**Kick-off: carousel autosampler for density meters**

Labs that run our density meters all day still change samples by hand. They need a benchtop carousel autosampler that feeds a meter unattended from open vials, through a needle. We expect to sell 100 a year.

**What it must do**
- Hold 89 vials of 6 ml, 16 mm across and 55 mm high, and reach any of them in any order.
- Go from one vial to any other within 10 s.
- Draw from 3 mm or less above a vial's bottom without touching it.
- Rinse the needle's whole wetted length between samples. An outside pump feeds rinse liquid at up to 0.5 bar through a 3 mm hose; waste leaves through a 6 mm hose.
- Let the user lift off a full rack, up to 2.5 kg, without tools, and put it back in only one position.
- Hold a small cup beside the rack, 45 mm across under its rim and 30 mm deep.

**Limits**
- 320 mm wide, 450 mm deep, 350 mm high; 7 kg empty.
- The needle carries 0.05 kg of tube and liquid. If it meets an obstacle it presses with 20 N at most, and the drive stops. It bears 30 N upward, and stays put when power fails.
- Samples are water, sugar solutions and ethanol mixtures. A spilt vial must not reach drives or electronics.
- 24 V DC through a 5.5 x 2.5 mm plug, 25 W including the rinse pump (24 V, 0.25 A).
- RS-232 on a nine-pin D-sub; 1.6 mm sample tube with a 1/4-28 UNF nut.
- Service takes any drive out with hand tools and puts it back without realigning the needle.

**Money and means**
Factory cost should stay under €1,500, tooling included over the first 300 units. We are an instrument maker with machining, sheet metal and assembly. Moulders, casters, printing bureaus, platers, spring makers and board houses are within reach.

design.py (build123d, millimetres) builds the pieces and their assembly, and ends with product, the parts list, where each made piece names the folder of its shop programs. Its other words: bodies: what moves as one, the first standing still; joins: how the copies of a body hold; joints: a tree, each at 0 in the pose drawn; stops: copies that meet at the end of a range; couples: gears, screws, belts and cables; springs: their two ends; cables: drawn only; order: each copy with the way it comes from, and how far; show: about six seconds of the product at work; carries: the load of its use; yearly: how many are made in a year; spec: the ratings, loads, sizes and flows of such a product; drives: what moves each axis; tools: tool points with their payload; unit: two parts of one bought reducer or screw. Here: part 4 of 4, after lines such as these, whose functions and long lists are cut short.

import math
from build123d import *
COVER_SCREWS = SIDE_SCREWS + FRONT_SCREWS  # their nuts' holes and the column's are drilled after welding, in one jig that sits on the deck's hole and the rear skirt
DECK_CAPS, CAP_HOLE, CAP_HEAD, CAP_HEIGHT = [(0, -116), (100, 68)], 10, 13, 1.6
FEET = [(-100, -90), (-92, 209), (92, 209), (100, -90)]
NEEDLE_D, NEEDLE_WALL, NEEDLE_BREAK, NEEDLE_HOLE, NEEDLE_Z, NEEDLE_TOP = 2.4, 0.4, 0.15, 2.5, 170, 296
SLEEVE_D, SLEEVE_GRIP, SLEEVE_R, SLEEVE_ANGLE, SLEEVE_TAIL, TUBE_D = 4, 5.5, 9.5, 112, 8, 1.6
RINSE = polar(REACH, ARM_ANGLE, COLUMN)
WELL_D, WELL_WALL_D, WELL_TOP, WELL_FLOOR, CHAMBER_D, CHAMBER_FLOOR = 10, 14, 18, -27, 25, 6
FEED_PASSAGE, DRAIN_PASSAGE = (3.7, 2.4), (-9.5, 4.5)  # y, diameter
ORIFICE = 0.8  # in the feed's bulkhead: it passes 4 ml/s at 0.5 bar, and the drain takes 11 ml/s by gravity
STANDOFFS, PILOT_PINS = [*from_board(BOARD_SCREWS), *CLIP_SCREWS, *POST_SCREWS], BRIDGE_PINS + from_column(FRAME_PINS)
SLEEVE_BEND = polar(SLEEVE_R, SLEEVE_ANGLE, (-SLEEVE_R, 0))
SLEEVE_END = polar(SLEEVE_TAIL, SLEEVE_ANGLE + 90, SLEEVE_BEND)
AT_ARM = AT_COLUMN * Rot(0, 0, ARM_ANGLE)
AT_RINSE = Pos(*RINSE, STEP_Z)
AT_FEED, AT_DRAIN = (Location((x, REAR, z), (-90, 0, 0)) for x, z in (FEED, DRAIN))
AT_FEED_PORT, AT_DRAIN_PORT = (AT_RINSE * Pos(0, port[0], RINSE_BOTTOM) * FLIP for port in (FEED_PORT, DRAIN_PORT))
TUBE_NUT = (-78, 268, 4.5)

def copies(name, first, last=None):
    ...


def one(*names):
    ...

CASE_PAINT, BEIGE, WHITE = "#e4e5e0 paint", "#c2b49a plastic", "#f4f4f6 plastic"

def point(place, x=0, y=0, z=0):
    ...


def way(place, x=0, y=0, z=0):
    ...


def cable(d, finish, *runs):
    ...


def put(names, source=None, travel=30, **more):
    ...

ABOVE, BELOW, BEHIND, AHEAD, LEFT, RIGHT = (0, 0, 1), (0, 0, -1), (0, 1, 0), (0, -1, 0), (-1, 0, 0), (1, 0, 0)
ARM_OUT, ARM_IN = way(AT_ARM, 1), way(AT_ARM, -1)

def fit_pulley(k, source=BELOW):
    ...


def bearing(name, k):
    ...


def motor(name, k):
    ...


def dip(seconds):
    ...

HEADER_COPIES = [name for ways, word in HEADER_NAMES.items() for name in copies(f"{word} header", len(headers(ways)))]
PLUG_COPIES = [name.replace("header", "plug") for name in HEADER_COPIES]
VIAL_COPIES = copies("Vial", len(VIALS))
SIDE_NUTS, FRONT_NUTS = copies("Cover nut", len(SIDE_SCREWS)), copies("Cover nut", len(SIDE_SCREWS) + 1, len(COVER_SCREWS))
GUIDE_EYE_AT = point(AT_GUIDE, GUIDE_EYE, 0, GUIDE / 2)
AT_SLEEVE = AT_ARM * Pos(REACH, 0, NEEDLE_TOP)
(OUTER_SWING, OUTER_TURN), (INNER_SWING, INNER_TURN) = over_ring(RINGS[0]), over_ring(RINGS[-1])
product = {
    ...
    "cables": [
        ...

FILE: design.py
        cable(TUBE_D, WHITE, [
            ["arm", list(point(AT_SLEEVE, SLEEVE_END[0], 0, SLEEVE_END[1])), way(AT_SLEEVE * Rot(0, -SLEEVE_ANGLE, 0), 0, 0, 1)],
            ["arm", list(point(AT_ARM, 51, 2, 287)), way(AT_ARM, -1, 0.05, -0.55)],
            ["arm", list(GUIDE_EYE_AT), way(AT_ARM, -1, 0.3, -0.55)],
            ["arm", list(point(AT_ARM, -4, 10, 250)), way(AT_ARM, -0.7, 0.4, -0.7)],
            ["frame", [-60, 264, 130], [-0.05, 0.15, -1]],
            ["frame", [-60, 268, 22], [0, 0, -1]],
            ["frame", list(TUBE_NUT), [-1, 0, 0]]]),
    ],
    # Each endless belt is laid over its pulleys while the motor stands at the inner end of its slots; the motor is drawn out
    # The carriage goes down its rods as the lead screw is turned into its nut
    "order": [
        put(["Base-1"]), put(copies("Foot nut", len(FEET)), ABOVE), put(copies("Standoff", len(STANDOFFS)) + copies("Pilot pin", len(PILOT_PINS)), BELOW),
        put(copies("Foot", len(FEET)), BELOW), put(copies("Foot screw", len(FEET)), BELOW),
        put(one("Supply socket", "Fuse holder", "Power switch", "Serial socket", "Pump socket"), BEHIND, 40),
        put(copies("Jack screw", 2), BEHIND), put([*copies("Panel nut", 2), "Pump nut-1", *copies("Jack nut", 2)], AHEAD, 35),
        put(copies("Loop post", 2), ABOVE), put(copies("Cable clip", 4) + copies("Wide clip", 3), ABOVE), put(copies("Clip screw", 7), ABOVE),

        # Spindle and column take their upper bearings first, by the inner ring. A sleeve that bears on both rings then presses each into its seat,
        # while a stepped anvil backs the seat and the lower bearing's inner ring, so no force passes through the balls.
        {"group": "spindle", "steps": [put(["Spindle-1"]), put(["Cross pin-1"], RIGHT), put(bearing("Spindle", 2), BELOW, 65)]},
        {"group": "carousel motor", "steps": [put(motor("Motor", 1)), *fit_pulley(0)]},
        {"group": "spindle housing", "steps": [
            put(["Spindle housing-1"]), put(bearing("Spindle", 1), ABOVE, 45), put(["Bearing spacer-1"], ABOVE, 40), put(["@spindle"], ABOVE, 70),
            put(["Housing circlip-1"], ABOVE), put(["Spindle circlip-1"], BELOW)]},
        {"group": "wheel barrier", "steps": [put(["Barrier bracket-1"]), put(["Light barrier-1"], LEFT), put(copies("Barrier screw", 2), LEFT)]},
        {"group": "carousel drive", "steps": [
            put(["Bridge-1"]), put(copies("Bridge nut", 4), ABOVE), put(["@spindle housing"], ABOVE), put(copies("Housing screw", 4), BELOW), *fit_pulley(2),
            put(["@carousel motor"], ABOVE), put(["Carousel belt-1"], in_place="wound"), put(copies("Carousel motor screw", 2), BELOW),
            put(["Index wheel-1"], BELOW), put(["Spindle washer-1"], BELOW), put(["Spindle screw-1"], BELOW), put(["@wheel barrier"], AHEAD), put(copies("Bracket screw", 2), ABOVE)]},
        put(["@carousel drive"], ABOVE, 100), put(copies("Bridge screw", 4), BELOW),

        {"group": "nut", "steps": [put(["Nut block-1"]), put(["Lead nut-1"], ABOVE), put(copies("Nut screw", 4), ABOVE)]},
        {"group": "swing motor", "steps": [put(motor("Swing motor", 1)), *fit_pulley(5)]},
        {"group": "column", "steps": [put(["Column-1"]), put(bearing("Column", 2), BELOW, 40)]},
        {"group": "carriage", "steps": [
            put(["Carriage-1"]), put(copies("Ball bush", 2), ABOVE), put(copies("Bush circlip", 2), BELOW), put(copies("Bush circlip", 3, 4), ABOVE),
            put(copies("Stop pin", 2), ABOVE), put(bearing("Column", 1), BELOW), put(["@column"], ABOVE, 50),
            put(["Shim-1"], BELOW), *fit_pulley(3), put(["Swing flag-1"], ABOVE, 150), put(["Short set screw-5"], ARM_IN, 10),
            put(["@nut"], BELOW), put(copies("Carriage spring", 2), ABOVE), put(copies("Shoulder screw", 2), ABOVE),
            put(["Light barrier-4"], ABOVE), put(copies("Barrier screw", 7, 8), ABOVE), put(["Lift flag-1"], RIGHT), put(copies("Flag screw", 2), RIGHT),
            put(["@swing motor"], ABOVE), put(["Swing belt-1"], in_place="wound"), put(copies("Swing motor screw", 4), BELOW),
            put(["Hanger post-1"], BELOW), put(["Wide clip-5"], BELOW), put(["Clip screw-10"], BELOW),
            put(copies("Shelf spacer", 2), ABOVE), put(copies("Cable clip", 6, 7), ABOVE), put(copies("Shelf screw", 2), ABOVE)]},
        {"group": "lift motor", "steps": [put(motor("Motor", 2)), *fit_pulley(1), put(copies("Motor post", 4), BELOW)]},
        {"group": "lead screw", "steps": [put(["Lead screw-1"]), *fit_pulley(4)]},
        {"group": "top plate", "steps": [
            put(["Top plate-1"]), put(bearing("Lead screw", 2), BELOW), put(["Column bush-1"], ABOVE),
            put(["Light barrier-3", "Cable clip-5"], BELOW), put([*copies("Barrier screw", 5, 6), "Clip screw-9"], BELOW)]},
        {"group": "upright", "steps": [
            put(["Upright-1"]), put(copies("Upright dowel", 2), BELOW), put(copies("Upright dowel", 3, 4), ABOVE), put(["Light barrier-2"], AHEAD), put(copies("Barrier screw", 3, 4), AHEAD)]},
        {"group": "lift unit", "steps": [
            put(["Foot plate-1"]), put(bearing("Lead screw", 1), ABOVE), put(copies("Guide rod", 2), ABOVE), put(copies("Rod screw", 2), BELOW),
            put(copies("Lower stop", 2), ABOVE, 115), put(["@lead screw"], ABOVE), put(["@lift motor"], ABOVE), put(["Lift belt-1"], in_place="wound"),
            put(copies("Post screw", 4), BELOW), put(["@carriage"], ABOVE, 60), put(copies("Upper stop", 2), ABOVE),
            put(["@upright"], ABOVE, 110), put(copies("Upright screw", 2), BELOW), put(["@top plate"], ABOVE, 130), put(copies("Upright screw", 3, 4) + copies("Rod screw", 3, 4), ABOVE)]},
        put(["@lift unit"], path=[[0, 0, 40], [0, -4, 0], [0, 0, 70]]), put(copies("Frame screw", 4), BELOW),

        {"group": "board", "steps": [put(["Control board-1"]), put(HEADER_COPIES, ABOVE)]},
        put(["@board"], path=[[0, 0, 3], [0, 11, 0], [0, 0, 20], [0, -11, 0], [0, 0, 100]]), put(copies("Board screw", 6), ABOVE), put(PLUG_COPIES, ABOVE, 15),
        put(["Wide clip-4", "Cable clip-8"], ABOVE), put(["Clip screw-8", "Clip screw-11"], ABOVE),

        {"group": "hood end", "steps": [put(["Hood end-1"]), put(copies("Ear nut", 2), BELOW)]},
        {"group": "rinse port", "steps": [
            put(["Rinse body-1"]), put(one("Feed seal", "Drain seal"), BELOW), put(["Drain fitting-1"], BELOW), put(["Hose fitting-1"], BELOW),
            put(["Rinse gasket-1"], BELOW, 60), put(["Cap seal-1"], ABOVE, 10)]},
        # The cover is welded, drilled and coated before its nuts are pressed in. Both rinse hoses are pushed on their barbs while the cover lies open on the bench.
        {"group": "cover", "steps": [
            put(["Cover-1"]), put(["Hood-1"], ABOVE), put(["Front return-1"], BELOW), put(["@hood end"], LEFT, 70),
            *[put([name], path=[[0, 0, 5], [-0.25 * x, -0.25 * y, 0], [0, 0, -30]]) for name, (x, y) in zip(SIDE_NUTS + FRONT_NUTS, COVER_SCREWS)],
            put(copies("Ear screw", 2), ABOVE), put(["Deck collar-1", *copies("Deck cap", len(DECK_CAPS))], ABOVE),
            put(one("Badge"), AHEAD), put(one("Lamp bezel", "Lamp lens"), AHEAD), put(["Lamp nut-1"], BEHIND, 20), put(["Lamp plug-1"], BEHIND, 15),
            put(["@rinse port"], ABOVE, 60), put(["Rinse washer-1"], BELOW, 60), put(["Rinse nut-1"], BELOW, 60), put(["Rinse cap-1"], ABOVE),
            put(one("Bulkhead", "Drain bulkhead"), BEHIND), put(one("Bulkhead nut", "Drain nut"), AHEAD, 25)]},
        put(["@cover"], ABOVE, 230), put(copies("Cover screw", len(COVER_SCREWS)), BELOW),

        put(["Wiper ring-1"], ABOVE, 120), put(["Column collar-1"], ABOVE, 120), put(["Column head-1"], ABOVE), put(["Head screw-1"], way(AT_ARM, 0, 1), 10),
        {"group": "arm", "steps": [put(["Arm-1"]), put(["Guide ring-1"], ARM_IN)]},
        put(["@arm"], ARM_OUT), put(["Arm washer-1"], ARM_IN, 10), put(["Arm screw-1"], ARM_IN, 10),
        put(["Needle-1"], ABOVE, 95), put(["Needle clamp-1"], ARM_OUT, 10), put(["Sleeve-1"], ABOVE, 10), put(["Tube nut-1"], ABOVE),

        {"group": "turntable", "steps": [put(["Turntable-1"]), put(["Drive pin-1"], BELOW), put(["Hub-1"], ABOVE), put(copies("Turntable screw", 3), BELOW)]},
        put(["@turntable"], ABOVE), put(["Spindle washer-2"], ABOVE), put(["Spindle screw-2"], ABOVE),
        {"group": "rack", "steps": [
            put(["Rack floor-1"]), put(["Lower disc-1"], ABOVE), put(["Grip-1", *copies("Rack spacer", 8)], ABOVE, 35), put(copies("Rack screw", 8) + copies("Grip screw", 3), BELOW),
            put(["Upper disc-1"], ABOVE), put(copies("Rack screw", 9, 16) + copies("Grip screw", 4, 6), ABOVE)]},
        put(["@rack"], ABOVE, 60), put(VIAL_COPIES, ABOVE, 60),
    ],
    "show": [
        {"move": {"swing": OUTER_SWING, "carousel": OUTER_TURN + 45}, "seconds": 1}, *dip(0.6),
        {"move": {"swing": INNER_SWING, "carousel": INNER_TURN + 180}, "seconds": 1.4}, *dip(0.6),
        {"move": {"swing": 0}, "seconds": 1}, *dip(0.6),
    ],
    "spec": {
        "grams": 5600,
        "volts": 24, "watts": 25,  # with the outside rinse pump
        "flows": [
            {"of": "water", "bar": 0.5, "in": [*RINSE, NEEDLE_Z + 1], "out": list(point(AT_SLEEVE, SLEEVE_BEND[0], 0, SLEEVE_BEND[1])), "bore": 1},
            {"of": "water", "bar": 0.5, "in": list(point(AT_FEED, z=11)), "out": list(point(AT_FEED, z=-15)), "bore": ORIFICE},
            {"of": "water", "bar": 0.5, "in": list(point(AT_FEED_PORT, z=12)), "out": list(point(AT_RINSE, z=WELL_TOP - 1)), "bore": 2},
            {"of": "water", "bar": 0.01, "in": list(point(AT_RINSE, 0, DRAIN_PASSAGE[0], CHAMBER_FLOOR + 3)), "out": list(point(AT_DRAIN_PORT, z=15)), "bore": 4},  # by gravity
        ],
        "loads": [{"on": "Needle-1", "newtons": 30, "way": [0, 0, 1], "at": [*RINSE, NEEDLE_Z]}],
    },
}
